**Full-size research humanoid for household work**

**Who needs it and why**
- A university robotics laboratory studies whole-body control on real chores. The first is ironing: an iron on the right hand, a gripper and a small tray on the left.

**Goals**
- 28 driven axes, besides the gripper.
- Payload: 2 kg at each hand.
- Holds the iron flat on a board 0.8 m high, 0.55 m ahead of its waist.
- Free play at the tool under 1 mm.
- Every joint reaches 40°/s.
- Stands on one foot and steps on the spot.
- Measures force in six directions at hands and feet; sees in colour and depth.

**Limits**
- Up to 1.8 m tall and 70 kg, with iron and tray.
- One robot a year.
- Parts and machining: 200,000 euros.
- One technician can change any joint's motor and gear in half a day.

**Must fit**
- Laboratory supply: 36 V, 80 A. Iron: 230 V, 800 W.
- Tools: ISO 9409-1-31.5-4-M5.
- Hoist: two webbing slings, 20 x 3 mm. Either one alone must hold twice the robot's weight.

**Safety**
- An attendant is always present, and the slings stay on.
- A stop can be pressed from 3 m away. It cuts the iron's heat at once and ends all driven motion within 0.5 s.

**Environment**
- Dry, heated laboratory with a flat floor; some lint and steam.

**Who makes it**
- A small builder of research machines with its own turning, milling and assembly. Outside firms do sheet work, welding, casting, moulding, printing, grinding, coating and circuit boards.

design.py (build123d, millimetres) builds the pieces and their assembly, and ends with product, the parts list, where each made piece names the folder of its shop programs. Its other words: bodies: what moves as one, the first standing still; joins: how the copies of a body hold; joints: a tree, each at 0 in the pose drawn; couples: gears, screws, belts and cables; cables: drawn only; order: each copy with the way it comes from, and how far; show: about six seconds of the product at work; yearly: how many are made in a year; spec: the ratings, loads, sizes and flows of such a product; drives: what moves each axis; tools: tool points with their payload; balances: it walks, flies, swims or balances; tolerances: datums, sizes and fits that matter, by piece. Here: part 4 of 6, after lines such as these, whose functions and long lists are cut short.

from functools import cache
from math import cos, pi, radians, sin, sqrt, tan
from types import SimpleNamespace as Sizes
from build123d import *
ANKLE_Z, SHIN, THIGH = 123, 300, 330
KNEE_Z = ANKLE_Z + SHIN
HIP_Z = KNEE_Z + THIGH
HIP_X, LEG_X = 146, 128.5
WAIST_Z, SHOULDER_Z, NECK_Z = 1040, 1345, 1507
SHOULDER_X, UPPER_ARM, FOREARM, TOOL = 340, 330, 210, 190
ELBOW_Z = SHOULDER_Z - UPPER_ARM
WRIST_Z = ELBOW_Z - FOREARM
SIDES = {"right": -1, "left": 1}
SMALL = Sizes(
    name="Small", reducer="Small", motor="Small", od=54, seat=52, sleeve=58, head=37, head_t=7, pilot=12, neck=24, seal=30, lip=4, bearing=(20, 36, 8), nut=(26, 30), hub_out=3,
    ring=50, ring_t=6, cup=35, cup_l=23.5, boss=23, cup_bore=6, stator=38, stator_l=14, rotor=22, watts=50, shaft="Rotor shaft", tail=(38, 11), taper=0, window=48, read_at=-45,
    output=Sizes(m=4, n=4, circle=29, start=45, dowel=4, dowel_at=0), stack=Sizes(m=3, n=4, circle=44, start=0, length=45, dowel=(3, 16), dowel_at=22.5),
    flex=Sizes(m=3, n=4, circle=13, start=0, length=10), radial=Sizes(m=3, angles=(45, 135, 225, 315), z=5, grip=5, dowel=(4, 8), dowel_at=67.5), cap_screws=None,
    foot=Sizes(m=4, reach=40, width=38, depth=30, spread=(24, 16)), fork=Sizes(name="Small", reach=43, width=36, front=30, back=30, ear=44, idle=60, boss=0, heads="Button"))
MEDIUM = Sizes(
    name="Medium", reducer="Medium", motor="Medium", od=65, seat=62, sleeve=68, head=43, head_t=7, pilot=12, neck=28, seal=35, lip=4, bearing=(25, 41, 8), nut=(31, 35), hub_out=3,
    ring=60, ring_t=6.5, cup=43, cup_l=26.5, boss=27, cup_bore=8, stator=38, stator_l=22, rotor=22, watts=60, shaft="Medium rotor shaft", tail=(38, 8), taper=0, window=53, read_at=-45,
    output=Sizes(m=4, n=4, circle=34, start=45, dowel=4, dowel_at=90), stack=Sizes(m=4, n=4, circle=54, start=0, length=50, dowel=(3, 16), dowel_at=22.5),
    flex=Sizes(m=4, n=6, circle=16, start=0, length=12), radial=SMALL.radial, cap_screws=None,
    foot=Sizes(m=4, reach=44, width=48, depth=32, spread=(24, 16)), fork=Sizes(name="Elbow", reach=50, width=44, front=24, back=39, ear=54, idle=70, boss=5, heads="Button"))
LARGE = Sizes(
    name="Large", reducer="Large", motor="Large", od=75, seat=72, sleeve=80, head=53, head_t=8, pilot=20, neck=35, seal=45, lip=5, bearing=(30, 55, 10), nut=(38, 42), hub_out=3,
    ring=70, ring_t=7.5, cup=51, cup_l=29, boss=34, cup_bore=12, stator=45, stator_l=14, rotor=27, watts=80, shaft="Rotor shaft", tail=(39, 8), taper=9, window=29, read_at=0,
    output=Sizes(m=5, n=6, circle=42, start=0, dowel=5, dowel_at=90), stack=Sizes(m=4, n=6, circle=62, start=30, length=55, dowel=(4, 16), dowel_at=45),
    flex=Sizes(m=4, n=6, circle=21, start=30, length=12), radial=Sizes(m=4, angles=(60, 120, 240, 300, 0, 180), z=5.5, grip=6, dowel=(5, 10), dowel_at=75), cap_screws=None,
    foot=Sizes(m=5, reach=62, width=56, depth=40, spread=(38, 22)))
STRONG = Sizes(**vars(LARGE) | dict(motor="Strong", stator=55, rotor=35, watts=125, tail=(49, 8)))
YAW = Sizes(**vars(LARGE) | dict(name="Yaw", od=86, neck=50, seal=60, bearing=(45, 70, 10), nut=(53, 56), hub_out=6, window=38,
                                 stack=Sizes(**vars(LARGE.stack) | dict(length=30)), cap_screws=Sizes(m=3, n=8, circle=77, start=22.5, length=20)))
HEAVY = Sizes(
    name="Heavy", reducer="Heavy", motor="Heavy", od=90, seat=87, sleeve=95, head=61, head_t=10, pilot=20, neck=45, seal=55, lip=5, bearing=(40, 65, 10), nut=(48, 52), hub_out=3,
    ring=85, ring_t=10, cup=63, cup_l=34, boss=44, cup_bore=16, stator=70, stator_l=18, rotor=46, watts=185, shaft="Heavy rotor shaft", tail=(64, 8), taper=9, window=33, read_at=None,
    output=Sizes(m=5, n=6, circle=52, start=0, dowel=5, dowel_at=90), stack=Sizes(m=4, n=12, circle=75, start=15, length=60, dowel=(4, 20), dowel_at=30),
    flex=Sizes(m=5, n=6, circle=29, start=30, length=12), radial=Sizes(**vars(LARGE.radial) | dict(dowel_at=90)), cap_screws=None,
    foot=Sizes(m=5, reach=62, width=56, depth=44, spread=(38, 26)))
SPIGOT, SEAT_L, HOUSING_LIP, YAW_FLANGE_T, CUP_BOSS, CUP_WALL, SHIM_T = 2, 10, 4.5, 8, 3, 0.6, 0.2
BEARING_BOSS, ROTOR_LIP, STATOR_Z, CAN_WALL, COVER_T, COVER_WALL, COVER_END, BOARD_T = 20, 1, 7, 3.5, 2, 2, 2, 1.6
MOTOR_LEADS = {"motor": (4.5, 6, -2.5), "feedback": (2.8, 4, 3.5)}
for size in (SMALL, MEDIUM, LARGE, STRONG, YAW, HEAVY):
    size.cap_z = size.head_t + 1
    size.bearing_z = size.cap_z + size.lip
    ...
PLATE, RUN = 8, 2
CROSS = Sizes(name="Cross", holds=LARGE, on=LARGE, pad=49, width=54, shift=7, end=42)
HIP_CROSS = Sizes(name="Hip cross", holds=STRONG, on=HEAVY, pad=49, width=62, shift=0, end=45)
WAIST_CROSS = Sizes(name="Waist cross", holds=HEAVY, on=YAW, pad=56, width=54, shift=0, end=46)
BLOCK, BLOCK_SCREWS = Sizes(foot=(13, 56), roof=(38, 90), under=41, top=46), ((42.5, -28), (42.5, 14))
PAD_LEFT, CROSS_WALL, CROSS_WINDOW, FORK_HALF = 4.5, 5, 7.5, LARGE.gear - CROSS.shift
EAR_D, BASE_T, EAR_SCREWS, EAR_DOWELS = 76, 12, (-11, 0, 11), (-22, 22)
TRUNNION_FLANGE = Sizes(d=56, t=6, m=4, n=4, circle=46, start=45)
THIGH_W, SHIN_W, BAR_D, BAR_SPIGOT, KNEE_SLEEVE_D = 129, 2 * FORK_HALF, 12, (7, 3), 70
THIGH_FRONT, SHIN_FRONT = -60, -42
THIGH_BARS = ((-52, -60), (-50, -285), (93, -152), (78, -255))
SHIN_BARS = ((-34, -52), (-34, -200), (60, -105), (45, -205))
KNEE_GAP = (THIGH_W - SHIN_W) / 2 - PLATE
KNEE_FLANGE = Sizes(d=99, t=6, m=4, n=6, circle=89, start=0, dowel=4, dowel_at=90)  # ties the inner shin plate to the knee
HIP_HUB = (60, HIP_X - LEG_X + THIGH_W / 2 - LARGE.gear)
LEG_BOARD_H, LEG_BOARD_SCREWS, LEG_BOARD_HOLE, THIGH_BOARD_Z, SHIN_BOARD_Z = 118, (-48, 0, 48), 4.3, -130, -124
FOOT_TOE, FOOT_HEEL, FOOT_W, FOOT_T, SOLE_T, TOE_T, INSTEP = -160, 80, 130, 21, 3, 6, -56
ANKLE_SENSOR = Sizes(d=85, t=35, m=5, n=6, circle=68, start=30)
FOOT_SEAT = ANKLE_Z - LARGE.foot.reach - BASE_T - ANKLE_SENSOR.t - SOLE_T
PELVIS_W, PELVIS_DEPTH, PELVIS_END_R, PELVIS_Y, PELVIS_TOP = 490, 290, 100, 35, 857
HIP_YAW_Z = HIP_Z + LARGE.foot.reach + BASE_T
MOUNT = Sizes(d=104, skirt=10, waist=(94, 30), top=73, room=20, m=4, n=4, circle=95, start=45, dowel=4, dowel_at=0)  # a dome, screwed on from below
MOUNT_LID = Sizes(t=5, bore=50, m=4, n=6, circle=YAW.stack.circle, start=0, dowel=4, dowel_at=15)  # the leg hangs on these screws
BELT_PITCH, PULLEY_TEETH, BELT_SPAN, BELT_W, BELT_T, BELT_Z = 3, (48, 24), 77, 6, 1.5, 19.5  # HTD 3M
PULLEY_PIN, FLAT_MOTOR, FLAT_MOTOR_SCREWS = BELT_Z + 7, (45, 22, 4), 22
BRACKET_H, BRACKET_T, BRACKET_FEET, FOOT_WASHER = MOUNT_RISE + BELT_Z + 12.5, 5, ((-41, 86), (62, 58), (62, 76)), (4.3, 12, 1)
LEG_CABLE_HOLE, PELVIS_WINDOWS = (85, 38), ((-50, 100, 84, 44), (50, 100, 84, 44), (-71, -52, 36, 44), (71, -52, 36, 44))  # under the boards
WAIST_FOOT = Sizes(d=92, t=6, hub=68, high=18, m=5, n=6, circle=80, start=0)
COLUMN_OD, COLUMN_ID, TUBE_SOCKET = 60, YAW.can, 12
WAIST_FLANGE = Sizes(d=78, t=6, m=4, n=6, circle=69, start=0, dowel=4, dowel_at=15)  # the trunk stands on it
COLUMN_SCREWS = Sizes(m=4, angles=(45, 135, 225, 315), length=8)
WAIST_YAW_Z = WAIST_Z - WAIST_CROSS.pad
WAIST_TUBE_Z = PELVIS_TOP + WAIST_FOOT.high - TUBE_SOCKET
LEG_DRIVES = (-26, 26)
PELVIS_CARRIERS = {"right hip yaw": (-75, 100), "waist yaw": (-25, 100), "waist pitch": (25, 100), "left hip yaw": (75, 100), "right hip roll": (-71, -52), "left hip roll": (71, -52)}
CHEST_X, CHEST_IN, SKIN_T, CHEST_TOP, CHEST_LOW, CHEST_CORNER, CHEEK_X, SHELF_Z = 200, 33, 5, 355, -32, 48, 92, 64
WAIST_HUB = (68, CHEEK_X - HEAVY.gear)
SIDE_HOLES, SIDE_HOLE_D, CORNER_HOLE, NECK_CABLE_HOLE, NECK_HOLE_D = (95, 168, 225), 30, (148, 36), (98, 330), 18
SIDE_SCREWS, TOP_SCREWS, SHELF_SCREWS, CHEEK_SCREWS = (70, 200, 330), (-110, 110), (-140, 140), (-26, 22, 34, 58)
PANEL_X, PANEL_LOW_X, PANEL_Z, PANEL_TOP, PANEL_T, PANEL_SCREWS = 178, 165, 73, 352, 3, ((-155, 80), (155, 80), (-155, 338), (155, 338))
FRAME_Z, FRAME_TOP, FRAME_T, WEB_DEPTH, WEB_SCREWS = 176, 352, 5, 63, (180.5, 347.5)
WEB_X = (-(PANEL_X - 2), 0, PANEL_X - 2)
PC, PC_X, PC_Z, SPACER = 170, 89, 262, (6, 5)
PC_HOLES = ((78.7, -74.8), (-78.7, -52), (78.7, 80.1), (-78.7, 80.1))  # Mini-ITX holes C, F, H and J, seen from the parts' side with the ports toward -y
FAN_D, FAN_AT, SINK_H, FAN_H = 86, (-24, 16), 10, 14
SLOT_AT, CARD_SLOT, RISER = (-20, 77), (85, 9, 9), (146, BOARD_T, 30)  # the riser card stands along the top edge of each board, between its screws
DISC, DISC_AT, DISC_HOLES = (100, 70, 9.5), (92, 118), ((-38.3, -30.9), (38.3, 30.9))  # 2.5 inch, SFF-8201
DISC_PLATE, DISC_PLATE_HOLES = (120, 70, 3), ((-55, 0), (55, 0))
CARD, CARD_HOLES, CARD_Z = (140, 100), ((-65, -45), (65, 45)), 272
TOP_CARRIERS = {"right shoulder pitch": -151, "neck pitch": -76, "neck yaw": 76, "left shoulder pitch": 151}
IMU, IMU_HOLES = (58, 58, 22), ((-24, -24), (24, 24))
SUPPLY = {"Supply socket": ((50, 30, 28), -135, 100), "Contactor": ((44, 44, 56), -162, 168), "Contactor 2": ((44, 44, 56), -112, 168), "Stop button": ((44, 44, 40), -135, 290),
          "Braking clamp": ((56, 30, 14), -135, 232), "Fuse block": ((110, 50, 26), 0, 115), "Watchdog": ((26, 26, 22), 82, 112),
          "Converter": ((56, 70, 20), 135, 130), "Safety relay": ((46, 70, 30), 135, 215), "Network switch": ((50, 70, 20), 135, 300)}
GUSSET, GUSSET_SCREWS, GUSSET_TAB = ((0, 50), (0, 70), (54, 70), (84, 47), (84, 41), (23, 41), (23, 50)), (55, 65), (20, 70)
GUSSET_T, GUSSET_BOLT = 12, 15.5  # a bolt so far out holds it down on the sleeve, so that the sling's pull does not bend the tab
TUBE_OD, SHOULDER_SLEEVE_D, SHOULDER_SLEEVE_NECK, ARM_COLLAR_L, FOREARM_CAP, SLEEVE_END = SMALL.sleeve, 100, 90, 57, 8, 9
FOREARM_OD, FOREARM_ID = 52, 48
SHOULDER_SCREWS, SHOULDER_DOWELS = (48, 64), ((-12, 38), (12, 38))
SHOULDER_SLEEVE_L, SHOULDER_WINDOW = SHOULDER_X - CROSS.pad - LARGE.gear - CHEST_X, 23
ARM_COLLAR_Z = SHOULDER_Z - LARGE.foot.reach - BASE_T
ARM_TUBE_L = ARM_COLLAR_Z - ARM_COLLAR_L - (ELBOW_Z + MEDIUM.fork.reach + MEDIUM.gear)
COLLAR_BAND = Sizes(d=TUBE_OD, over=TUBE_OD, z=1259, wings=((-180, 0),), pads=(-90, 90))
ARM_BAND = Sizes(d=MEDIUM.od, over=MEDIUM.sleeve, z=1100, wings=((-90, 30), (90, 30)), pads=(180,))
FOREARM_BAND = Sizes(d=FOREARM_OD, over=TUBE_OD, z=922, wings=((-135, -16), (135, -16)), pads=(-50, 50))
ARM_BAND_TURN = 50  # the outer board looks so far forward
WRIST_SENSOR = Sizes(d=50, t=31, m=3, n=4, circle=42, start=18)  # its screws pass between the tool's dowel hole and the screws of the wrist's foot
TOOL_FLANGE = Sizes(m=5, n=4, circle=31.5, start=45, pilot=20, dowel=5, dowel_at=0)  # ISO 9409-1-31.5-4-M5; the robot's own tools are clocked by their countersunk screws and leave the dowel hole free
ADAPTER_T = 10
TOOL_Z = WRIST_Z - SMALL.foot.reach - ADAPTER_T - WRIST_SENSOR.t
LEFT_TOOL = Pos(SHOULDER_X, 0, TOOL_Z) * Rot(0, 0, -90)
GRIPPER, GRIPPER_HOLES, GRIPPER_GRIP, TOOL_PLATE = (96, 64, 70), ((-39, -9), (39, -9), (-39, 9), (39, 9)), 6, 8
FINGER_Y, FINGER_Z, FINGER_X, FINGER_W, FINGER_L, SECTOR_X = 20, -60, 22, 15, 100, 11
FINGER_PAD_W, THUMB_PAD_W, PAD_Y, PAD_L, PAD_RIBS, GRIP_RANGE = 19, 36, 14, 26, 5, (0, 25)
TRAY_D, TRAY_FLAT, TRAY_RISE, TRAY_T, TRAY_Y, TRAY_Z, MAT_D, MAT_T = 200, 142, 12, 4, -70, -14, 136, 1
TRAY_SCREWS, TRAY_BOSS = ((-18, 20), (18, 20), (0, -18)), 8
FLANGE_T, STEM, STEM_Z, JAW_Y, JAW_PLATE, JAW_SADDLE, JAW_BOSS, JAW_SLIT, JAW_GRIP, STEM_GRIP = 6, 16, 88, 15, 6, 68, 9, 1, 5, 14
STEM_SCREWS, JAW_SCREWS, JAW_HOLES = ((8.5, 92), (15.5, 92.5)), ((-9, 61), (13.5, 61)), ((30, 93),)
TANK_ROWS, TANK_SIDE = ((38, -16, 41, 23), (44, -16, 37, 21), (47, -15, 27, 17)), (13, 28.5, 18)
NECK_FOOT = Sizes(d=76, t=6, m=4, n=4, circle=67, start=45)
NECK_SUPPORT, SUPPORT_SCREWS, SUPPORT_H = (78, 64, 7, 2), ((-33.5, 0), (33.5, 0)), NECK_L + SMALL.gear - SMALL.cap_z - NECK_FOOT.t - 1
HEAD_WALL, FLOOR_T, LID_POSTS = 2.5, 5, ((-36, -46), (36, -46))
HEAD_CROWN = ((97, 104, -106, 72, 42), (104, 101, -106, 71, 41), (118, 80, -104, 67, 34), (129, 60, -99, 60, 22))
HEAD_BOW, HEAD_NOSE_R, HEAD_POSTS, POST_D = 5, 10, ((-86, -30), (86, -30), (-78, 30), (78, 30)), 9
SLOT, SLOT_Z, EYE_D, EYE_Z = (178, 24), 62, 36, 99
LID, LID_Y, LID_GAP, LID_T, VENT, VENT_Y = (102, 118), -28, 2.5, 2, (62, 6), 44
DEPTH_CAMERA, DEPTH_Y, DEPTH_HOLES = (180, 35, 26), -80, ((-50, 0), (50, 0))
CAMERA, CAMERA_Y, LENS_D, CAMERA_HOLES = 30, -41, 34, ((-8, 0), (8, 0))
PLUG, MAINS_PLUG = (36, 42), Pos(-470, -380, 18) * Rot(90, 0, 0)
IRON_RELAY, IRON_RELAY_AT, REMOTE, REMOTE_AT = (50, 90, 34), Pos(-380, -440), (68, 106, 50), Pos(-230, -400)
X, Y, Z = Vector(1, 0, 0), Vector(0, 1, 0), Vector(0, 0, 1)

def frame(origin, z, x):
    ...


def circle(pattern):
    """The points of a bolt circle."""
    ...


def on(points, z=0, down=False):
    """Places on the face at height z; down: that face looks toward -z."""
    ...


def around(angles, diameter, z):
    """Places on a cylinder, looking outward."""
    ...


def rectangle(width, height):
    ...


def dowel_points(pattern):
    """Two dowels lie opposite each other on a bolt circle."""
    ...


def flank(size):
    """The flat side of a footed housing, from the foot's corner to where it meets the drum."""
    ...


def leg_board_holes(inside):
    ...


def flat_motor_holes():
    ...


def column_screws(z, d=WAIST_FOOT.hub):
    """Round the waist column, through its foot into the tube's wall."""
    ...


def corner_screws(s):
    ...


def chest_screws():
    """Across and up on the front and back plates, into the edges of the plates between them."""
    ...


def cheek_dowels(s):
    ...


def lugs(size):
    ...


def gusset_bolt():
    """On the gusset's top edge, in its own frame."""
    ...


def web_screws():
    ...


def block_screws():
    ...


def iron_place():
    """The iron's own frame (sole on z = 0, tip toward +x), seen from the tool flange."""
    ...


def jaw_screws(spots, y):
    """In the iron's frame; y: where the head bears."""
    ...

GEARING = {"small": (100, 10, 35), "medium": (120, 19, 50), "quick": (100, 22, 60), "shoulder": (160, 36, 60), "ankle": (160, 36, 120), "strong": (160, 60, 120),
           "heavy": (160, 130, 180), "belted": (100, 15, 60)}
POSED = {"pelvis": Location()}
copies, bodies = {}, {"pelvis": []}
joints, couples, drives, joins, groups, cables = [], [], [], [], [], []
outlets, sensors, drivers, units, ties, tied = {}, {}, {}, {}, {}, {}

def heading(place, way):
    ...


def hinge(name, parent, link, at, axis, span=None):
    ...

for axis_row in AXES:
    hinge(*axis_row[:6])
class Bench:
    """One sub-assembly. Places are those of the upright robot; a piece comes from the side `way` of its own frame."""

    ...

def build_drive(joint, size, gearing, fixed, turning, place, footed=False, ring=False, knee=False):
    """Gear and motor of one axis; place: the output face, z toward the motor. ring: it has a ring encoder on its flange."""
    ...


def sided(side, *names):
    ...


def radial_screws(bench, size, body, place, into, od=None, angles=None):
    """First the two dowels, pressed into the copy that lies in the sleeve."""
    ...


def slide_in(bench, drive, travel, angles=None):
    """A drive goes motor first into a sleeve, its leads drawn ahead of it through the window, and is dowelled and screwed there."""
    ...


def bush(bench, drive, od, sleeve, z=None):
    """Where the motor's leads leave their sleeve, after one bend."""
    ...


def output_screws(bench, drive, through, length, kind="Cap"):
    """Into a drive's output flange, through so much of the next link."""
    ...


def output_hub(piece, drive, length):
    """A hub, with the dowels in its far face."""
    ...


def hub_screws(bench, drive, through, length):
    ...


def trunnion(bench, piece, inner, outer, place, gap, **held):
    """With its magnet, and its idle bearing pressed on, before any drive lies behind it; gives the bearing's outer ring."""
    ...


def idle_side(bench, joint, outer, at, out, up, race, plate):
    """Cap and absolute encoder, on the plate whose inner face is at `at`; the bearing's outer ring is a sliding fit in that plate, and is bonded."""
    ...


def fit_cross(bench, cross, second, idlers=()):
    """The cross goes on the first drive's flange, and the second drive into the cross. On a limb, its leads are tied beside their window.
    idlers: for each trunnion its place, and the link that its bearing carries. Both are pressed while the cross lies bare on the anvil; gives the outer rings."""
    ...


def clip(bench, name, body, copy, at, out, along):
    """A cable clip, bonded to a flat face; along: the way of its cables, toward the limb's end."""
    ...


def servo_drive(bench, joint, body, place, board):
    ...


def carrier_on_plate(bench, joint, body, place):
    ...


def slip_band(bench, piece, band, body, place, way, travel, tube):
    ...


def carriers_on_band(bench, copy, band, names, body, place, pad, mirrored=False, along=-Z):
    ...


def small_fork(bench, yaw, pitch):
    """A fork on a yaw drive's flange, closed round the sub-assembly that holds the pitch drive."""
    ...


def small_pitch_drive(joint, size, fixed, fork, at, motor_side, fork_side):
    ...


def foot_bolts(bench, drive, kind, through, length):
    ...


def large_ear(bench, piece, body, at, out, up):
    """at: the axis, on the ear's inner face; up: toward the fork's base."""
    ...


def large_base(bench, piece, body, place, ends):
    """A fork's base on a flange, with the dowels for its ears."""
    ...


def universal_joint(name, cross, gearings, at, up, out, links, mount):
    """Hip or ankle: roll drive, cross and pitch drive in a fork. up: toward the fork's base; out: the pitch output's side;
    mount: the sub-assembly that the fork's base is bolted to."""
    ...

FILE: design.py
def build_leg(side, s):
    fork, hip_cross, thigh, shin, ankle_cross, foot = (f"{side} {link}" for link in ("hip fork", "hip cross", "thigh", "shin", "ankle cross", "foot"))
    hip, knee, ankle, out = Vector(s * HIP_X, 0, HIP_Z), Vector(s * LEG_X, 0, KNEE_Z), Vector(s * LEG_X, 0, ANKLE_Z), X * s
    top = knee + Z * THIGH

    def plate(piece, body, at, way, travel, bench=None):
        """at: the upper axis, on the plate's inner face."""
        return (bench or leg).put(piece, body, frame(at + way * PLATE / 2 - X * PLATE / 2, X, Y), Z * way.X, travel)

    def bars(piece, body, at, width, spots):
        leg.put_unit([(piece, body, frame(at + Vector(-width / 2, y, z), X, Y)) for y, z in spots], Z * (s if body == thigh else -s), 5)

    def bar_screws(body, at, width, spots, way):
        leg.screws("Button", 5, 20, body, Pos(), [frame(at + Vector(0, y, z) + way * (width / 2 + PLATE), way, Y) for y, z in spots])

    def board(piece, body, at, width, names, parts_out=False):
        face = frame(at - Y * (BOARD_T + SPACER[1]), Y, X)
        place = face * Pos(0, 0, BOARD_T) * Rot(180, 0, 0) if parts_out else face
        card = Bench(f"{body} board")
        bare = card.put(piece, body, place)
        for joint, y in zip(names, LEG_DRIVES):
            servo_drive(card, f"{side} {joint}", body, place * Pos(0, y), bare)
        leg.put_unit([("Spacer", body, face * p) for p in on(leg_board_holes(width), BOARD_T)], -Z, 5)
        leg.take(card, body, -Y, 20)
        leg.screws("Button", 3, 14, body, face, on(leg_board_holes(width), down=True))

    stack = Bench(f"{side} ankle sensor")
    sensor_place = Pos(s * LEG_X, 0, SOLE_T + FOOT_SEAT)
    stack.dowels(LARGE.output.dowel, foot, sensor_place, on(dowel_points(LARGE.output), ANKLE_SENSOR.t), stack.put("Ankle sensor", foot, sensor_place))
    leg, ankle_pitch = universal_joint(f"{side} ankle", CROSS, ("quick", "ankle"), ankle, -Z, out, (foot, ankle_cross, shin), stack)
    leg.name = f"{side} leg"
    shoe = leg.put("Foot", foot, Pos(s * LEG_X, 0, SOLE_T), -Z, 20)
    leg.screws("Countersunk", ANKLE_SENSOR.m, 20, foot, Pos(s * LEG_X, 0, SOLE_T), on(circle(ANKLE_SENSOR), down=True))
    leg.put("Sole", foot, Pos(s * LEG_X, 0, 0), -Z, 5, glue=shoe)

    knee_drive = build_drive(f"{side} knee", STRONG, "strong", shin, thigh, frame(knee - out * THIGH_W / 2, out, Y * -s), knee=True)
    outside, inside = frame(knee + out * SHIN_W / 2, out, Y), frame(knee - out * SHIN_W / 2, -out, Y)
    knee_drive.dowels(KNEE_FLANGE.dowel, shin, inside, on(dowel_points(KNEE_FLANGE)), knee_drive.cap)
    shin_side = Bench(f"{side} knee on its shin plate")  # the anvil stands in the empty sleeve while the trunnion and its bearing are pressed
    sleeve = shin_side.put("Knee sleeve", shin, knee_drive.rear)
    shin_side.dowels(STRONG.output.dowel, shin, outside, on(dowel_points(STRONG.output)), sleeve)
    plate("Outer shin plate", shin, knee + out * SHIN_W / 2, out, 10, shin_side)
    shin_side.screws("Button", STRONG.output.m, 16, shin, outside, on(circle(STRONG.output), PLATE))
    knee_race = trunnion(shin_side, "Knee trunnion", shin, thigh, outside * Pos(0, 0, PLATE), KNEE_GAP, press=sleeve)
    slide_in(shin_side, knee_drive, 40)
    bush(shin_side, knee_drive, KNEE_SLEEVE_D, sleeve)
    leg.take(shin_side, shin, out, 10)
    hub_screws(leg, ankle_pitch, PLATE, 20)
    bars("Shin bar", shin, knee, SHIN_W, SHIN_BARS)
    bar_screws(shin, knee, SHIN_W, SHIN_BARS, out)
    inner = plate("Inner shin plate", shin, knee - out * SHIN_W / 2, -out, 25)
    leg.screws("Button", KNEE_FLANGE.m, 14, shin, inside, on(circle(KNEE_FLANGE), PLATE))
    bar_screws(shin, knee, SHIN_W, SHIN_BARS, -out)
    idle_side(leg, f"{side} ankle pitch", shin, ankle - out * SHIN_W / 2, -out, Z, ankle_pitch.race, inner)
    board("Shin board", shin, knee + Vector(0, SHIN_FRONT, SHIN_BOARD_Z), SHIN_W, ("ankle pitch", "ankle roll"))

    plate("Inner thigh plate", thigh, top - out * THIGH_W / 2, -out, 10)
    hub_screws(leg, knee_drive, PLATE, 20)
    yaw = build_drive(f"{side} hip yaw", YAW, "belted", "pelvis", fork, frame((s * HIP_X, 0, HIP_YAW_Z), Z, X * -s), ring=True)
    yaw.dowels(MOUNT_LID.dowel, "pelvis", yaw.rear, on(dowel_points(MOUNT_LID), SEAT_L), yaw.motor.case)
    hip_joint, hip_pitch = universal_joint(f"{side} hip", HIP_CROSS, ("heavy", "strong"), hip, Z, -out, (fork, hip_cross, thigh), yaw)
    leg.take(output_hub("Hip hub", hip_pitch, HIP_HUB[1]), thigh, out, 8)
    leg.take(hip_joint, thigh, out, 20)
    hub_screws(leg, hip_pitch, HIP_HUB[1] + PLATE, 45)
    bars("Thigh bar", thigh, top, THIGH_W, THIGH_BARS)
    bar_screws(thigh, top, THIGH_W, THIGH_BARS, -out)
    outer = plate("Outer thigh plate", thigh, top + out * THIGH_W / 2, out, 20)
    bar_screws(thigh, top, THIGH_W, THIGH_BARS, out)
    idle_side(leg, f"{side} hip pitch", thigh, top + out * THIGH_W / 2, out, Z, hip_pitch.race, outer)
    idle_side(leg, f"{side} knee", thigh, knee + out * THIGH_W / 2, out, Z, knee_race, outer)
    board("Thigh board", thigh, top + Vector(0, THIGH_FRONT, THIGH_BOARD_Z), THIGH_W, ("hip pitch", "knee"), parts_out=s < 0)
    return leg, yaw


def hang_leg(robot, side, s):
    leg, yaw = build_leg(side, s)
    joint, top = f"{side} hip yaw", Pos(s * HIP_X, 0, PELVIS_TOP)
    robot.dowels(MOUNT.dowel, "pelvis", top, on(dowel_points(MOUNT)), "Pelvis plate-1")
    robot.put("Hip mount", "pelvis", top, Z, 6)
    robot.screws("Cap", MOUNT.m, 16, "pelvis", top, on(circle(MOUNT), -PLATE, down=True))
    robot.take(leg, "pelvis", -Z, 80)
    robot.screws("Countersunk", MOUNT_LID.m, 16, "pelvis", yaw.rear, on(circle(MOUNT_LID), SEAT_L + MOUNT_LID.t))

    motor, rotor = Bench(f"{joint} motor"), f"{joint} motor"
    roof = top * Pos(0, BELT_SPAN, BRACKET_H)
    hinge(rotor, "pelvis", rotor, roof.position, Z)
    motor.put(f"{side.title()} motor bracket", "pelvis", top)
    parts = motor.put_unit([("Flat motor", "pelvis", roof), ("Flat motor rotor", rotor, roof)], Z, 20)
    motor.screws("Button", 3, 8, "pelvis", roof, on(flat_motor_holes(), -BRACKET_T, down=True))  # low heads, which the pulley's flange passes
    belt_plane = yaw.rear.position + Z * BELT_Z
    pulley = motor.put("Small pulley", rotor, Pos(belt_plane + Y * BELT_SPAN), -Z, 14, glue=parts[1])
    robot.take(motor, "pelvis", Y, 50)
    feet = [(s * x, y) for x, y in BRACKET_FEET]
    robot.put_unit([("Bracket washer", "pelvis", top * p) for p in on(feet, BRACKET_T)], Z, 5)
    robot.screws("Cap", 4, 12, "pelvis", top, on(feet, BRACKET_T + FOOT_WASHER[2]))
    belt = robot.put("Belt", "pelvis", Pos(belt_plane))
    robot.steps[-1] = {"put": [belt], "in_place": "wound"}  # the closed belt is slipped over both pulleys before the bracket is drawn back
    grommet = Pos(s * LEG_CABLE_HOLE[0], LEG_CABLE_HOLE[1], PELVIS_TOP)
    robot.put("Pelvis grommet", "pelvis", grommet, Z, PLATE + 1, press="Pelvis plate-1")
    couples.append({"follows": rotor, "drive": f"{joint} rotor", "between": [pulley, yaw.motor.pulley], "belt": belt})
    drives.append({"joint": joint, "by": parts, "rated": GEARING["belted"][1], "peak": GEARING["belted"][2], "speed": 60})
    outlets[joint] = {lead: ("pelvis", roof * around([90 + 60 * s], FLAT_MOTOR[0], 3)[0] * Pos(0, across)) for lead, (_, _, across) in MOTOR_LEADS.items()}


def build_waist(robot):
    floor = Pos(0, 0, PELVIS_TOP)
    yaw, f = build_drive("waist yaw", YAW, "quick", "pelvis", "waist", frame((0, 0, WAIST_YAW_Z), -Z, -X), ring=True), WAIST_FLANGE
    yaw.dowels(f.dowel, "pelvis", yaw.rear, on(dowel_points(f), SEAT_L), yaw.motor.case)
    tube = yaw.put("Waist tube", "pelvis", Pos(0, 0, WAIST_TUBE_Z), -Z, 30)
    yaw.screws("Cap", f.m, 12, "pelvis", yaw.rear, on(circle(f), SEAT_L + f.t))
    bush(yaw, yaw, COLUMN_OD, tube)
    robot.put("Waist foot", "pelvis", floor, Z, 5, glue=tube)  # bonded over the whole socket; the radial screws clock it
    robot.screws("Button", WAIST_FOOT.m, 14, "pelvis", floor, on(circle(WAIST_FOOT), WAIST_FOOT.t))
    robot.take(yaw, "pelvis", Z, TUBE_SOCKET + 1)
    robot.screws("Countersunk", COLUMN_SCREWS.m, COLUMN_SCREWS.length, "pelvis", Pos(0, 0, WAIST_TUBE_Z), column_screws(TUBE_SOCKET / 2))
    for joint, at in PELVIS_CARRIERS.items():
        carrier_on_plate(robot, joint, "pelvis", Pos(*at, PELVIS_TOP) * Rot(0, 0, 90))
    pitch = build_drive("waist pitch", HEAVY, "heavy", "waist", "chest", frame((HEAVY.gear, 0, WAIST_Z), -X, -Z))
    fit_cross(robot, WAIST_CROSS, pitch)
    idler, place = Bench("waist idler"), frame((-WAIST_CROSS.end, 0, WAIST_Z), -X, Y)
    race = trunnion(idler, "Waist trunnion", "waist", "chest", place, CHEEK_X - WAIST_CROSS.end)
    robot.take(idler, "waist", -X, 10)
    robot.screws("Cap", TRUNNION_FLANGE.m, 12, "waist", place, on(circle(TRUNNION_FLANGE), TRUNNION_FLANGE.t))
    robot.take(output_hub("Waist hub", pitch, WAIST_HUB[1]), "waist", X, 8)
    robot.put("Driven cheek", "chest", frame((CHEEK_X, 0, WAIST_Z), X, Y), Z, 8)
    hub_screws(robot, pitch, WAIST_HUB[1] + PLATE, 50)
    return race


def computer(bench, name, place):
    """place: the middle of its seat on the frame or on the chest's back."""
    bench.put_unit([("Spacer", "chest", place * p) for p in on(PC_HOLES)], Z, 5)
    place = place * Pos(0, 0, SPACER[1])
    top = units[f"{name} computer"] = place * Pos(0, 0, BOARD_T)
    parts = (("Cooler", (*FAN_AT, 0)), ("Fan", (*FAN_AT, SINK_H)), ("Chip sink", (46, 36, 0)), ("Memory", (76, 30, 0)), ("Riser card", SLOT_AT), ("Ports", (4, -78, 0)))
    bench.put_unit([("Mainboard", "chest", place), *((piece, "chest", top * Pos(*at)) for piece, at in parts)], Z, 5)
    bench.screws("Cap", 3, 12, "chest", top, on(PC_HOLES))


def build_chest(robot, race):
    front = lambda y: frame((0, y, WAIST_Z), -Y, X)
    level = lambda z: frame((0, 0, WAIST_Z + z), Z, -Y)
    inside = lambda s: frame((s * (CHEST_X - PLATE), 0, SHOULDER_Z), X * -s, Y * -s)
    rear = frame((0, CHEST_IN + SKIN_T, WAIST_Z), Y, -X)

    def back_screws(wanted):
        robot.screws("Button", 4, 12, "chest", rear, on([(-x, z) for x, z in chest_screws() if wanted(x, z)]))

    def pin_cheek(s, face, skin, turned):
        """Two dowels go in through the front or the back; turned: that face's x runs the other way."""
        robot.dowels(4, "chest", face, on([(-x if turned else x, z) for x, z in cheek_dowels(s)]), skin, 10, 10)

    back = robot.put("Chest back", "chest", front(CHEST_IN + SKIN_T), -Z, 10)
    robot.put("Neck grommet", "chest", rear * Pos(-NECK_CABLE_HOLE[0], NECK_CABLE_HOLE[1]), Z, SKIN_T + 1, press=back)
    robot.put("Chest grommet", "chest", rear * Pos(-CORNER_HOLE[0], CORNER_HOLE[1]), Z, SKIN_T + 1, press=back)
    pin_cheek(1, rear, back, True)
    back_screws(lambda x, z: x == CHEEK_X + PLATE / 2)
    cheek = robot.put("Idle cheek", "chest", frame((-CHEEK_X - PLATE, 0, WAIST_Z), X, Y), -Z, 20)
    pin_cheek(-1, rear, back, True)
    back_screws(lambda x, z: x == -CHEEK_X - PLATE / 2)
    idle_side(robot, "waist pitch", "chest", (-CHEEK_X, 0, WAIST_Z), -X, Z, race, cheek)
    robot.put("Chest shelf", "chest", level(SHELF_Z), X, 70)
    back_screws(lambda x, z: x in SHELF_SCREWS)
    robot.put("Inertial unit", "chest", level(SHELF_Z + PLATE), Z, 5)
    robot.screws("Cap", 3, 10, "chest", level(SHELF_Z + PLATE), on(IMU_HOLES, 3))
    for side, s in SIDES.items():
        robot.put("Chest side", "chest", frame((s * (CHEST_X - PLATE / 2) - PLATE / 2, 0, WAIST_Z), X, Y), Z * s, 12)
        back_screws(lambda x, z: x == s * (CHEST_X - PLATE / 2))
        robot.put("Chest corner", "chest", frame((s * CHEST_X, 0, WAIST_Z + CHEST_CORNER), (-s, 0, 1), Y * s), -Z, 12)
        back_screws(lambda x, z: (x, z) in corner_screws(s))
        sleeve, place = Bench(f"{side} shoulder sleeve"), shoulder_place(s) * Pos(0, 0, LARGE.gear)
        sleeve.dowels(5, "chest", place, on([(x, -z) for x, z in SHOULDER_DOWELS], SHOULDER_SLEEVE_L), sleeve.put("Shoulder sleeve", "chest", place))
        robot.take(sleeve, "chest", X * s, 8)
        robot.screws("Cap", 5, 16, "chest", inside(s), on(rectangle(*SHOULDER_SCREWS)))
    robot.put("Chest top", "chest", level(CHEST_TOP - PLATE), Z, 12)
    back_screws(lambda x, z: x in TOP_SCREWS)
    for s in SIDES.values():
        place = frame((s * CHEST_X, s * GUSSET_T / 2, SHOULDER_Z), Y * -s, X * s)
        robot.put("Shoulder gusset", "chest", place, Y, 10)
        robot.screws("Cap", 5, 30, "chest", place, [gusset_bolt()])
        robot.screws("Button", 5, 16, "chest", inside(s), on([(0, z) for z in GUSSET_SCREWS]))
    skin = robot.put("Chest front", "chest", front(-CHEST_IN), Z, 20)
    robot.put("Chest grommet", "chest", front(-CHEST_IN) * Pos(*CORNER_HOLE, SKIN_T), Z, SKIN_T + 1, press=skin)
    for s in SIDES.values():
        pin_cheek(s, front(-CHEST_IN - SKIN_T), skin, False)
    robot.screws("Button", 4, 12, "chest", front(-CHEST_IN), on(chest_screws(), SKIN_T))

    panel, base = Bench("computer panel"), front(-CHEST_IN - SKIN_T)
    face = base * Pos(0, 0, PANEL_T)
    panel.put("Chest panel", "chest", base)
    panel.put_unit([("Chest web", "chest", face * frame((x + FRAME_T / 2, 0, 0), -X, Z)) for x in WEB_X], X, 5)
    panel.screws("Countersunk", 3, 10, "chest", base, on(web_screws(), down=True))
    for side, s in SIDES.items():
        disc, card = face * Pos(s * DISC_AT[0], DISC_AT[1], DISC_PLATE[2]), face * Pos(s * PC_X, CARD_Z)
        units[f"{side} disc"], units[f"{side} card"] = disc, card * Pos(0, 0, SPACER[1] + BOARD_T)
        caddy = Bench(f"{side} disc")
        caddy.put("Disc plate", "chest", disc * Pos(0, 0, -DISC_PLATE[2]))
        caddy.put("Disc", "chest", disc, Z, 5)
        caddy.screws("Countersunk", 3, 6, "chest", disc, on(DISC_HOLES, -DISC_PLATE[2], down=True))
        panel.take(caddy, "chest", -Y, 5)
        panel.screws("Countersunk", 3, 6, "chest", disc, on(DISC_PLATE_HOLES))
        panel.put_unit([("Spacer", "chest", card * p) for p in on(CARD_HOLES)], Z, 5)
        panel.put("Interface card", "chest", card * Pos(0, 0, SPACER[1]), Z, 5)
        panel.screws("Cap", 3, 10, "chest", card, on(CARD_HOLES, SPACER[1] + BOARD_T))
    robot.take(panel, "chest", -Y, 10)
    robot.screws("Button", 4, 8, "chest", face, on(PANEL_SCREWS))
    rack = face * Pos(0, 0, WEB_DEPTH)
    robot.put("Computer frame", "chest", rack, Z, 5)
    robot.screws("Button", 3, 10, "chest", rack, on(web_screws(), FRAME_T))
    for side, s in SIDES.items():
        computer(robot, side, rack * Pos(s * PC_X, PC_Z, FRAME_T))
    computer(robot, "head", rear * Pos(0, PC_Z))
    for unit, (size, x, z) in SUPPLY.items():
        units[unit] = rear * Pos(-x, z)
        robot.put(unit.removesuffix(" 2"), "chest", units[unit], Z, 5)
        robot.screws("Cap", 3, 8, "chest", units[unit], on(lugs(size), 3))
    for joint, x in TOP_CARRIERS.items():
        carrier_on_plate(robot, joint, "chest", Pos(x, 0, WAIST_Z + CHEST_TOP))


def shoulder_place(s):
    return frame((s * (SHOULDER_X - CROSS.pad), 0, SHOULDER_Z), X * -s, Y * s)


def build_arm(robot, side, s):
    shoulder, upper, elbow_fork, forearm, wrist_fork, hand = (f"{side} {link}" for link in ("shoulder", "upper arm", "elbow fork", "forearm", "wrist fork", "hand"))
    x, out, colour = s * SHOULDER_X, X * s, "Red" if s < 0 else "Black"
    centre = Vector(x, 0, SHOULDER_Z)
    pitch = build_drive(f"{side} shoulder pitch", LARGE, "shoulder", "chest", shoulder, shoulder_place(s), ring=True)
    slide_in(robot, pitch, 40)
    bush(robot, pitch, SHOULDER_SLEEVE_D, f"Shoulder sleeve-{list(SIDES).index(side) + 1}", SHOULDER_WINDOW)
    roll = build_drive(f"{side} shoulder roll", LARGE, "shoulder", shoulder, upper, frame(centre + Y * FORK_HALF, -Y, -out))
    race, = fit_cross(robot, CROSS, roll, [(frame(centre - Y * (FORK_HALF - RUN), -Y, X), upper)])
    robot.put("Shoulder block", shoulder, frame(centre, Z, -out), Z, 5)
    robot.screws("Countersunk", 4, 25, shoulder, frame(centre, Z, -out), on(block_screws(), BLOCK.top))

    arm, down = Bench(f"{side} arm"), frame((x, 0, ARM_COLLAR_Z), -Z, X)
    collar = arm.put("Arm collar", upper, down)
    arm.dowels(LARGE.output.dowel, upper, down, on(dowel_points(LARGE.output), down=True), collar)
    large_base(arm, "Shoulder fork base", upper, down * Pos(0, 0, -BASE_T), (-FORK_HALF, FORK_HALF))
    place = frame((x, 0, COLLAR_BAND.z), Z, Y * s)
    band = slip_band(arm, "Collar band", COLLAR_BAND, upper, place, -Z, 110, collar)
    carriers_on_band(arm, band, COLLAR_BAND, [f"{side} shoulder roll"], upper, place, s < 0, along=X * s)  # its lead comes round the arm, under the fork's base
    yaw = build_drive(f"{side} shoulder yaw", MEDIUM, "medium", upper, elbow_fork, Pos(x, 0, ELBOW_Z + MEDIUM.fork.reach), ring=True)
    sleeve = arm.put("Arm tube", upper, yaw.rear, -Z, 12)
    radial_screws(arm, SMALL, upper, yaw.rear * Pos(0, 0, ARM_TUBE_L - SEAT_L), collar)
    slide_in(arm, yaw, 55)
    place = frame((x, 0, ARM_BAND.z), Z, -X) * Rot(0, 0, -s * ARM_BAND_TURN)
    band = slip_band(arm, f"{colour} arm band", ARM_BAND, upper, place, -Z, 140, yaw.housing)
    carriers_on_band(arm, band, ARM_BAND, sided(side, "elbow", "shoulder yaw"), upper, place, 0, s > 0)
    bush(arm, yaw, TUBE_OD, sleeve)

    elbow = small_pitch_drive(f"{side} elbow", MEDIUM, forearm, elbow_fork, (x, 0, ELBOW_Z), out, Z)
    twist = build_drive(f"{side} wrist yaw", SMALL, "small", forearm, wrist_fork, frame((x, 0, WRIST_Z + SMALL.fork.reach), Z, Y * -s), ring=True)
    stem, place = Bench(f"{side} forearm"), frame((x, 0, FOREARM_BAND.z), Z, -X) * Rot(0, 0, 45 * s)
    tube = stem.put("Forearm", forearm, twist.rear)
    band = slip_band(stem, f"{colour} band", FOREARM_BAND, forearm, place, Z, 110, tube)
    elbow.take(stem, forearm, -Z, 6)
    foot_bolts(elbow, elbow, "Cap", FOREARM_CAP, 16)
    slide_in(elbow, twist, 55)
    carriers_on_band(elbow, band, FOREARM_BAND, sided(side, "wrist yaw", "wrist pitch"), forearm, place, s > 0, s > 0)
    bush(elbow, twist, FOREARM_OD, tube)
    small_fork(arm, yaw, elbow)

    wrist = small_pitch_drive(f"{side} wrist pitch", SMALL, hand, wrist_fork, (x, 0, WRIST_Z), out, Z)
    flange = frame((x, 0, WRIST_Z - SMALL.foot.reach), -Z, Y)
    wrist.put("Wrist adapter", hand, flange, Z, 6)
    foot_bolts(wrist, wrist, "Countersunk", ADAPTER_T, 16)
    wrist.put("Wrist sensor", hand, flange * Pos(0, 0, ADAPTER_T), Z, 5)
    wrist.screws("Cap", WRIST_SENSOR.m, 30, hand, flange, on(circle(WRIST_SENSOR), ADAPTER_T + WRIST_SENSOR.t - 7))
    small_fork(arm, twist, wrist)

    large_ear(arm, "Large output ear", upper, centre + Y * FORK_HALF, Y, -Z)
    robot.take(arm, upper, Y, 10)
    output_screws(robot, roll, PLATE, 16)
    ear = large_ear(robot, "Large idle ear", upper, centre - Y * FORK_HALF, -Y, -Z)
    idle_side(robot, f"{side} shoulder roll", upper, centre - Y * FORK_HALF, -Y, -Z, race, ear)

def fit_iron(robot):
    hand, tool = "right hand", Pos(-SHOULDER_X, 0, TOOL_Z)
    iron = tool * iron_place()
    robot.put("Iron flange", hand, tool, -Z, 5)
    robot.screws("Countersunk", TOOL_FLANGE.m, 12, hand, tool, on(circle(TOOL_FLANGE), -FLANGE_T, down=True))
    rear = robot.put("Rear jaw", hand, iron, Y, 20)
    robot.screws("Tapping", 2.9, 13, hand, iron, jaw_screws(STEM_SCREWS, STEM_GRIP))
    dial = iron * Pos(2, 0, TANK_ROWS[-1][0])
    handle = robot.put_unit([*((f"Iron {part}", hand, iron) for part in ("grip", "body", "sole", "tank", "button")), ("Iron dial", hand, dial)], -Y, 60)[0]
    joins.append([rear, handle, "clamp"])
    robot.put("Front jaw", hand, iron, -Y, 45, clamp=handle)
    robot.screws("Tapping", 2.9, 13, hand, iron, jaw_screws(STEM_SCREWS, -STEM_GRIP))
    robot.screws("Tapping", 2.9, 13, hand, iron, jaw_screws(JAW_SCREWS, -JAW_GRIP))
    robot.steps[-1]["travel"] += JAW_Y
    robot.put("Mains plug", "pelvis", MAINS_PLUG, Y)  # these three lie on the floor, on their cords
    robot.put("Iron relay", "pelvis", IRON_RELAY_AT)
    robot.put("Remote stop", "pelvis", REMOTE_AT)


def fit_gripper(robot):
    """The tray lies beside the gripper, square to the wrist's pitch axis, so that it swings past the forearm."""
    hand, tool = "left hand", LEFT_TOOL
    dish = tool * frame((0, TRAY_Y, TRAY_Z), -Y, X)
    tray = Bench("tray")
    tray.put("Tray bracket", hand, tool)
    plate = tray.put("Tray", hand, dish, Z, 5)
    tray.screws("Tapping", 2.9, 16, hand, dish, on(TRAY_SCREWS, -TRAY_BOSS - TOOL_PLATE, down=True))
    tray.put("Tray mat", hand, dish * Pos(0, 0, TRAY_T), Z, 15, glue=plate)
    robot.take(tray, hand, -Z, 5)
    robot.screws("Countersunk", TOOL_FLANGE.m, 16, hand, tool, on(circle(TOOL_FLANGE), -TOOL_PLATE, down=True))
    case = tool * Pos(0, 0, -TOOL_PLATE)
    knuckles = case * Pos(0, -FINGER_Y, FINGER_Z), case * Pos(0, FINGER_Y, FINGER_Z) * Rot(0, 0, 180)
    hinge("grip", hand, "fingers", knuckles[0].position, Y, GRIP_RANGE)
    hinge("thumb", hand, "thumb", knuckles[1].position, -Y, GRIP_RANGE)
    tip = lambda x: frame((x, PAD_Y, PAD_L / 2 - FINGER_L), Y, X)
    pads = [*(("Finger pad", "fingers", knuckles[0] * tip(s * FINGER_X)) for s in (-1, 1)), ("Thumb pad", "thumb", knuckles[1] * tip(0))]
    parts = robot.put_unit([("Gripper case", hand, case), ("Gripper fingers", "fingers", knuckles[0]), ("Gripper thumb", "thumb", knuckles[1]), *pads], -Z, 10)
    robot.screws("Tapping", 2.9, 13, hand, case, on(GRIPPER_HOLES, -GRIPPER_GRIP, down=True))
    robot.steps[-1]["travel"] += GRIPPER[2]
    couples.append({"follows": "thumb", "drive": "grip", "ratio": 1, "between": [parts[2], parts[1]], "unit": True})
    drives.append({"joint": "grip", "by": parts[:2], "rated": 4, "peak": 8, "speed": 60})  # 22 N a side at the pads


def build_head(robot):
    base, centre, body = Pos(0, 0, WAIST_Z + CHEST_TOP), Pos(0, 0, NECK_Z), "head"
    robot.put("Neck column", "chest", base, Z, 5)
    robot.screws("Button", NECK_FOOT.m, 12, "chest", base, on(circle(NECK_FOOT), NECK_FOOT.t))
    yaw = build_drive("neck yaw", SMALL, "small", "chest", "neck", frame((0, 0, NECK_Z - SMALL.fork.reach), -Z, Y), ring=True)
    slide_in(robot, yaw, 55)
    support = base * Pos(0, 0, NECK_FOOT.t)
    robot.put("Neck support", "chest", support, Z, SUPPORT_H + 15)
    robot.screws("Cap", 3, 8, "chest", support, on(SUPPORT_SCREWS, 3))
    robot.steps[-1]["travel"] += SUPPORT_H
    pitch = small_pitch_drive("neck pitch", SMALL, body, "neck", (0, 0, NECK_Z), -X, -Z)
    small_fork(robot, yaw, pitch)
    head, low = Bench("head floor"), SMALL.foot.reach
    head.put("Head floor", body, centre)
    head.put("Depth camera", body, centre * Pos(0, DEPTH_Y, SLOT_Z), Z, 5)
    head.screws("Cap", 3, 16, body, centre * Pos(0, DEPTH_Y), on(DEPTH_HOLES, low, down=True))
    head.put("Camera", body, centre * frame((0, CAMERA_Y, EYE_Z), -Y, X), Y, 5)
    head.screws("Cap", 3, 10, body, centre * Pos(0, CAMERA_Y), on(CAMERA_HOLES, EYE_Z - CAMERA / 2 - 4, down=True))
    robot.take(head, body, Z, 80)
    foot_bolts(robot, pitch, "Cap", FLOOR_T, 12)
    shell = robot.put("Head shell", body, centre)
    robot.steps[-1] = {"put": [shell], "path": [[v * far for v in heading(POSED[body], way)] for way, far in ((Z, 5.5), (-Y, 8), (Z, 80))]}
    robot.screws("Tapping", 2.9, 13, body, centre, on(HEAD_POSTS, low, down=True))
    robot.put("Eye dome", body, centre * frame((0, HEAD_CROWN[0][2], EYE_Z), -Y, X), Z, 8, glue=shell)
    robot.put("Head lid", body, centre * Pos(0, LID_Y, HEAD_CROWN[-1][0] - LID_T), Z, 90)
    robot.screws("Tapping", 2.9, 13, body, centre, on(LID_POSTS, low, down=True))


def fit_clips(robot):
    """Every cable that crosses a joint is tied on each side of it, so that its loop bends and its plugs take no pull"""
    def on_piece(name, body, piece, at, out, along, nth=0):
        clip(robot, name, body, [copy for copy in bodies[body] if copy.startswith(f"{piece}-")][nth], at, out, along)

    back, top = CHEST_IN + SKIN_T, WAIST_Z + CHEST_TOP - 17
    on_piece("chest back", "chest", "Chest back", (0, back, WAIST_Z + SHELF_Z + 12), Y, -Z)
    on_piece("chest front", "chest", "Chest panel", (0, -back - PANEL_T, WAIST_Z + PANEL_Z + 12), -Y, -Z)
    on_piece("chest corner", "chest", "Chest back", (-CORNER_HOLE[0], back, WAIST_Z + 8), Y, -Z)
    on_piece("nape", "chest", "Chest back", (-98, back, top), Y, Z)
    on_piece("waist sensor", "chest", "Chest front", (-CHEEK_X - 22, -back, WAIST_Z + 2), -Y, -Z)
    on_piece("neck", "neck", "Small fork base", (0, SMALL.fork.width / 2, NECK_Z - SMALL.fork.reach + 9), Y, X)
    on_piece("head", "head", "Head floor", (-26, 50, NECK_Z + SMALL.foot.reach), -Z, X)
    for name, s in (("waist back", 1), ("waist front", -1)):
        on_piece(name, "waist", "Waist cross", (14, s * WAIST_CROSS.width / 2, WAIST_YAW_Z + 8), Y * s, X * -s)
    on_piece("pelvis back", "pelvis", "Pelvis plate", (-22, 54, PELVIS_TOP), Z, X)
    robot.steps[-1] = {"put": robot.steps[-1]["put"], "path": [[0, 0, 25], [0, PELVIS_DEPTH / 2, 0]]}  # from behind, over the boards
    on_piece("pelvis front", "pelvis", "Pelvis plate", (22, -54, PELVIS_TOP), Z, -X)
    for name, (x, z), y in (("neck grommet", NECK_CABLE_HOLE, back), ("back grommet", CORNER_HOLE, back), ("front grommet", CORNER_HOLE, -back)):
        ties[name] = ("chest", frame((x, y, WAIST_Z + z), -Y, X))
    for nth, (side, s) in enumerate(SIDES.items()):
        out, arm, leg = X * s, s * SHOULDER_X, s * LEG_X
        on_piece(f"{side} chest back", "chest", "Chest back", (s * (CHEST_X - 22), back, top), Y, out)
        on_piece(f"{side} chest side", "chest", "Chest side", (s * CHEST_X, -24, SHOULDER_Z - 60), out, Z + Y * -0.3, nth)
        on_piece(f"{side} shoulder", f"{side} shoulder", "Shoulder block", (arm - s * 26, BLOCK.roof[1] / 2 - 8, SHOULDER_Z + BLOCK.top), Z, out)
        for name, piece, x, way, along in (("back ear", "output", 18, 1, -Z), ("front ear", "idle", -12, -1, -Z), ("roll leads", "idle", 18, -1, Z)):
            on_piece(f"{side} {name}", f"{side} upper arm", f"Large {piece} ear", (arm + s * x, way * (FORK_HALF + PLATE), SHOULDER_Z - 48), Y * way, along)
        for joint, link, size, z in (("elbow", "forearm", MEDIUM, ELBOW_Z), ("wrist", "hand", SMALL, WRIST_Z)):  # behind the fork's base, and on the drum's rear flank
            fork, (corner, tangent) = size.fork, flank(size)
            on_piece(f"{side} {joint} fork", f"{side} {joint} fork", f"{fork.name} fork base", (arm + s * (fork.back - 7), fork.width / 2, z + fork.reach - 6), Y, -Z)
            down = (corner - tangent).normalized()
            spot = corner - down * 7
            on_piece(f"{side} {joint} flank", f"{side} {link}", f"{size.name} footed housing", (arm + s * 2, spot.X, z + spot.Y), Vector(0, -down.Y, down.X), Vector(0, down.X, down.Y))
        ties[f"{side} pelvis grommet"] = ("pelvis", frame((s * LEG_CABLE_HOLE[0], LEG_CABLE_HOLE[1], PELVIS_TOP - PLATE / 2), -Z, X))
        for name, y, way in (("hip back", 90, Y), ("hip front", -28, -Y)):
            on_piece(f"{side} {name}", f"{side} hip fork", "Hip fork base", (s * (HIP_X - LARGE.foot.width / 2), y, HIP_YAW_Z - BASE_T / 2), -out, way)
        for name, y, lift, way in (("heel", 96, 0, Y), ("instep", 56, 3, -Y), ("toe", -30, 3, -Y)):
            on_piece(f"{side} {name}", f"{side} foot", "Leg fork base", (leg - s * LARGE.foot.width / 2, y, ANKLE_Z - LARGE.foot.reach - BASE_T / 2 + lift), -out, way)
        # On the inside of the leg's plates: y and z from the link's upper axis
        for name, link, face, y, z, along in (("thigh inner", "thigh", -1, -51, -88, -Z), ("thigh outer", "thigh", 1, -51, -88, Z), ("knee front", "thigh", 1, -51, -215, -Z),
                                              ("knee back", "thigh", -1, 84, -205, -Z), ("knee window", "shin", 1, 34, -50, -Y), ("calf", "shin", -1, 54, -145, -Z),
                                              ("ankle inner", "shin", -1, 39, -232, Y - Z), ("ankle outer", "shin", 1, -33, -222, -Y - Z)):
            width, axis = (THIGH_W, HIP_Z) if link == "thigh" else (SHIN_W, KNEE_Z)
            on_piece(f"{side} {name}", f"{side} {link}", f"{'Outer' if face > 0 else 'Inner'} {link} plate", (leg + s * face * width / 2, y, axis + z), out * -face, along)


robot = Bench("robot")
robot.put("Pelvis plate", "pelvis", Pos(0, 0, PELVIS_TOP - PLATE))
for side, s in SIDES.items():
    hang_leg(robot, side, s)
waist_race = build_waist(robot)
build_chest(robot, waist_race)
for side, s in SIDES.items():
    build_arm(robot, side, s)
fit_iron(robot)
fit_gripper(robot)
build_head(robot)
fit_clips(robot)


# ================================================================ cables
# Where a cable bends between two ties, or between a tie and its own end: link, then x, y, z on the upright robot.
# A loop over a joint is long enough for the joint's whole range, round what is in its way. The plugs on the cables are not drawn
BENDS = {
    "waist yaw motor": [("pelvis", 0, 60, 890)],
    ("waist pitch motor", "waist front"): [("waist", -20, -65, 1025)],
    ("pelvis front", "waist pitch motor"): [("pelvis", 5, -40, 880), ("pelvis", 40, -15, 895), ("pelvis", 40, 20, 895)],
    ("waist pitch angle", "waist sensor"): [("chest", -120, -15, 1010), ("chest", -135, -40, 1020), ("chest", -130, -45, 1055)],
    ("waist sensor", "waist front"): [("waist", -55, -50, 970)],
    ("pelvis front", "waist pitch angle"): [("pelvis", 10, -50, 880), ("pelvis", 40, -20, 890), ("pelvis", 40, 45, 885)],
    ("neck yaw motor", "neck grommet"): [("chest", 95, 60, 1400)],
    "neck yaw angle": [("chest", -10, 50, 1455)],
    ("neck pitch motor", "nape"): [("chest", -140, 50, 1420), ("chest", -125, 55, 1360)],
    ("nape", "neck"): [("neck", -35, 40, 1460)],
    ("neck", "head"): [("neck", 15, 30, 1490), ("head", -45, 45, 1515)],
    ("head", "neck pitch motor"): [("head", -5, 45, 1500), ("head", -75, 25, 1495)],
    ("neck pitch angle", "nape"): [("chest", -75, 60, 1395), ("chest", -85, 65, 1365)],
    ("right shoulder pitch motor", "right chest back"): [("chest", -155, 25, 1430)],
    ("right chest back", "right shoulder pitch motor"): [("chest", -205, 60, 1330), ("chest", -215, 20, 1275)],
    ("right shoulder pitch angle", "right chest back"): [("chest", -155, 35, 1415)],
    ("right chest back", "right shoulder pitch angle"): [("chest", -280, -20, 1425)],
    ("right shoulder roll motor", "right roll leads"): [("upper arm", -410, -35, 1250)],
    ("right roll leads", "right shoulder window"): [("upper arm", -360, -75, 1345), ("shoulder", -325, -55, 1390)],
    ("right shoulder window", "right shoulder roll motor"): [("shoulder", -370, 0, 1395), ("shoulder", -345, -20, 1405)],
    "right shoulder roll angle": [("upper arm", -365, -70, 1365)],
    "right shoulder yaw motor": [("upper arm", -280, 40, 1165), ("upper arm", -330, 50, 1170)],
    "right shoulder yaw angle": [("upper arm", -265, 20, 1110)],
    ("right elbow motor", "right elbow band"): [("upper arm", -415, 0, 1105), ("upper arm", -390, 25, 1115)],
    ("right elbow band", "right elbow fork"): [("upper arm", -405, 45, 1050), ("upper arm", -430, 30, 1060), ("elbow fork", -400, 50, 1080)],
    ("right elbow fork", "right elbow flank"): [("elbow fork", -350, 45, 990)],
    ("right elbow flank", "right elbow motor"): [("forearm", -430, 20, 970)],
    ("right elbow angle", "right elbow band"): [("upper arm", -410, 10, 1120)],
    ("right elbow flank", "right elbow angle"): [("forearm", -310, 15, 945)],
    "right wrist yaw motor": [("forearm", -375, 65, 915)],
    "right wrist yaw angle": [("forearm", -320, 60, 860)],
    ("right wrist pitch motor", "right wrist yaw band"): [("forearm", -270, 35, 915), ("forearm", -335, 45, 950)],
    ("right wrist yaw band", "right wrist fork"): [("forearm", -390, 60, 885), ("wrist fork", -430, -5, 880)],
    ("right wrist fork", "right wrist flank"): [("wrist fork", -390, 45, 815), ("hand", -400, 65, 775), ("hand", -375, 80, 785)],
    ("right wrist flank", "right wrist pitch motor"): [("hand", -410, 10, 770)],
    ("right wrist pitch angle", "right wrist yaw band"): [("forearm", -305, -45, 905), ("forearm", -375, -55, 905), ("forearm", -380, -10, 935)],
    ("right wrist flank", "right wrist pitch angle"): [("hand", -315, 20, 745), ("hand", -310, -20, 760)],
    "right hip yaw motor": [("pelvis", -100, 90, 920)],
    ("right pelvis grommet", "right hip back"): [("hip fork", -105, 25, 815), ("hip fork", -95, 45, 795)],
    ("right hip back", "right hip roll motor"): [("hip fork", -120, 145, 700)],
    ("right pelvis grommet", "right hip front"): [("pelvis", -90, 35, 810)],
    ("right hip front", "right hip roll angle"): [("hip fork", -125, -75, 735)],
    ("right hip pitch motor", "right thigh outer"): [("thigh", -165, -100, 555), ("thigh", -180, -65, 545)],
    ("right thigh outer", "right hip cross window"): [("thigh", -185, -20, 695), ("hip cross", -170, -15, 710)],
    ("right hip cross window", "right hip pitch motor"): [("hip cross", -120, -20, 700)],
    ("right hip pitch angle", "right thigh outer"): [("thigh", -135, -95, 560), ("thigh", -175, -60, 565), ("thigh", -185, -50, 605)],
    ("right thigh outer", "right hip pitch angle"): [("thigh", -210, 15, 690)],
    ("right knee motor", "right knee front"): [("thigh", -170, -95, 580)],
    ("right knee front", "right knee window"): [("thigh", -180, -55, 500), ("shin", -165, 25, 480)],
    ("right knee window", "right knee motor"): [("shin", -160, 10, 370)],
    ("right knee angle", "right knee front"): [("thigh", -145, -100, 590)],
    ("right knee front", "right knee angle"): [("thigh", -205, -60, 420)],
    ("right ankle outer", "right ankle cross window"): [("shin", -100, -60, 185)],
    ("right ankle cross window", "right ankle pitch motor"): [("ankle cross", -135, -20, 175)],
    ("right ankle inner", "right ankle pitch angle"): [("shin", -55, 25, 100)],
    ("right ankle inner", "right heel"): [("foot", -30, 70, 120)],
    ("right heel", "right ankle roll motor"): [("foot", -100, 150, 150)],
    ("right ankle inner", "right toe"): [("ankle cross", -75, 55, 110), ("foot", -65, 15, 60)],
    ("right toe", "right ankle roll angle"): [("foot", -110, -75, 145)],
    ("left shoulder pitch motor", "left chest back"): [("chest", 145, 25, 1430)],
    ("left chest back", "left shoulder pitch motor"): [("chest", 205, 60, 1340), ("chest", 210, 25, 1275)],
    ("left shoulder pitch angle", "left chest back"): [("chest", 160, 30, 1420)],
    ("left shoulder roll motor", "left roll leads"): [("upper arm", 400, -45, 1265)],
    ("left roll leads", "left shoulder window"): [("upper arm", 305, -70, 1335)],
    ("left shoulder window", "left shoulder roll motor"): [("shoulder", 325, 0, 1290)],
    "left shoulder roll angle": [("upper arm", 375, -65, 1365)],
    "left shoulder yaw motor": [("upper arm", 265, 30, 1130), ("upper arm", 275, 20, 1150), ("upper arm", 325, 45, 1170)],
    "left shoulder yaw angle": [("upper arm", 300, 60, 1145), ("upper arm", 390, -15, 1110)],
    ("left elbow motor", "left elbow band"): [("upper arm", 420, -25, 1115)],
    ("left elbow band", "left elbow fork"): [("upper arm", 380, 60, 1060), ("upper arm", 405, 75, 1080), ("elbow fork", 400, 45, 1100)],
    ("left elbow fork", "left elbow flank"): [("elbow fork", 330, 90, 1020)],
    ("left elbow flank", "left elbow motor"): [("forearm", 405, 15, 955), ("forearm", 430, 5, 985)],
    ("left elbow angle", "left elbow band"): [("upper arm", 405, -30, 1120)],
    ("left elbow flank", "left elbow angle"): [("forearm", 335, 35, 955), ("forearm", 315, 40, 960)],
    "left wrist yaw motor": [("forearm", 380, 65, 915)],
    "left wrist yaw angle": [("forearm", 310, 65, 905), ("forearm", 295, -15, 865)],
    ("left wrist pitch motor", "left wrist yaw band"): [("forearm", 315, 50, 960)],
    ("left wrist yaw band", "left wrist fork"): [("forearm", 385, 20, 895), ("wrist fork", 395, -20, 885)],
    ("left wrist fork", "left wrist flank"): [("wrist fork", 400, 65, 795), ("wrist fork", 375, 75, 785), ("hand", 350, 45, 790)],
    ("left wrist flank", "left wrist pitch motor"): [("hand", 415, 25, 750)],
    ("left wrist pitch angle", "left wrist yaw band"): [("forearm", 275, 5, 935), ("forearm", 345, 30, 955)],
    ("left wrist flank", "left wrist pitch angle"): [("hand", 335, 30, 755), ("hand", 315, 30, 765)],
    "left hip yaw motor": [("pelvis", 100, 90, 915)],
    ("left pelvis grommet", "left hip yaw angle"): [("pelvis", 90, 30, 840), ("pelvis", 90, 20, 835)],
    ("left pelvis grommet", "left hip back"): [("hip fork", 105, 25, 815), ("hip fork", 95, 45, 795)],
    ("left hip back", "left hip roll motor"): [("hip fork", 120, 145, 700)],
    ("left pelvis grommet", "left hip front"): [("hip fork", 110, 35, 810)],
    ("left hip front", "left hip roll angle"): [("hip fork", 130, -75, 730)],
    ("left hip pitch motor", "left thigh outer"): [("thigh", 160, -35, 645)],
    ("left thigh outer", "left hip cross window"): [("thigh", 185, -80, 710), ("hip cross", 190, -50, 790)],
    ("left hip cross window", "left hip pitch motor"): [("hip cross", 120, -20, 805)],
    ("left hip pitch angle", "left thigh outer"): [("thigh", 165, -40, 650)],
    ("left thigh outer", "left hip pitch angle"): [("thigh", 205, 0, 690)],
    ("left knee front", "left knee window"): [("shin", 160, 75, 410)],
    ("left knee window", "left knee motor"): [("shin", 159, 8, 371)],
    ("left knee front", "left knee angle"): [("thigh", 205, -60, 420)],
    ("left ankle outer", "left ankle cross window"): [("shin", 85, -60, 145), ("ankle cross", 90, -45, 95)],
    ("left ankle cross window", "left ankle pitch motor"): [("ankle cross", 135, -20, 70)],
    ("left ankle inner", "left ankle pitch angle"): [("shin", 55, 25, 100)],
    ("left ankle inner", "left heel"): [("ankle cross", 45, 65, 70)],
    ("left heel", "left ankle roll motor"): [("foot", 105, 145, 155)],
    ("left ankle inner", "left toe"): [("ankle cross", 75, 55, 110), ("foot", 65, 15, 60)],
    ("left toe", "left ankle roll angle"): [("foot", 110, -75, 145)],
    "right arm supply": [("chest", -75, 80, 1345), ("chest", -90, 40, 1435)],
    ("right pelvis supply", "chest back"): [("chest", -10, 105, 1135)],
    ("chest back", "waist back"): [("chest", 45, 75, 1020)],
    ("waist back", "pelvis back"): [("waist", -25, 45, 980)],
    ("pelvis back", "right pelvis supply"): [("pelvis", -10, 65, 890)],
    ("right leg supply", "chest back"): [("chest", -20, 105, 1130)],
    ("pelvis back", "right pelvis grommet"): [("pelvis", -10, 45, 895)],
    ("right hip front", "right thigh inner"): [("thigh", -95, -75, 750), ("thigh", -85, -20, 715)],
    ("right thigh inner", "right leg supply"): [("thigh", -90, -55, 570), ("thigh", -110, -75, 555), ("thigh", -145, -100, 595)],
    "right arm CAN": [("chest", -125, -50, 1400)],
    "right arm logic": [("chest", 20, 90, 1375)],
    "right arm enable": [("chest", 20, 80, 1395)],
    ("chest front", "waist front"): [("chest", -50, -65, 1065)],
    ("pelvis front", "right leg CAN"): [("pelvis", 5, -55, 875), ("pelvis", -40, -15, 885)],
    ("right leg logic", "chest back"): [("chest", 50, 55, 1125)],
    ("pelvis back", "right leg logic"): [("pelvis", -10, 60, 875)],
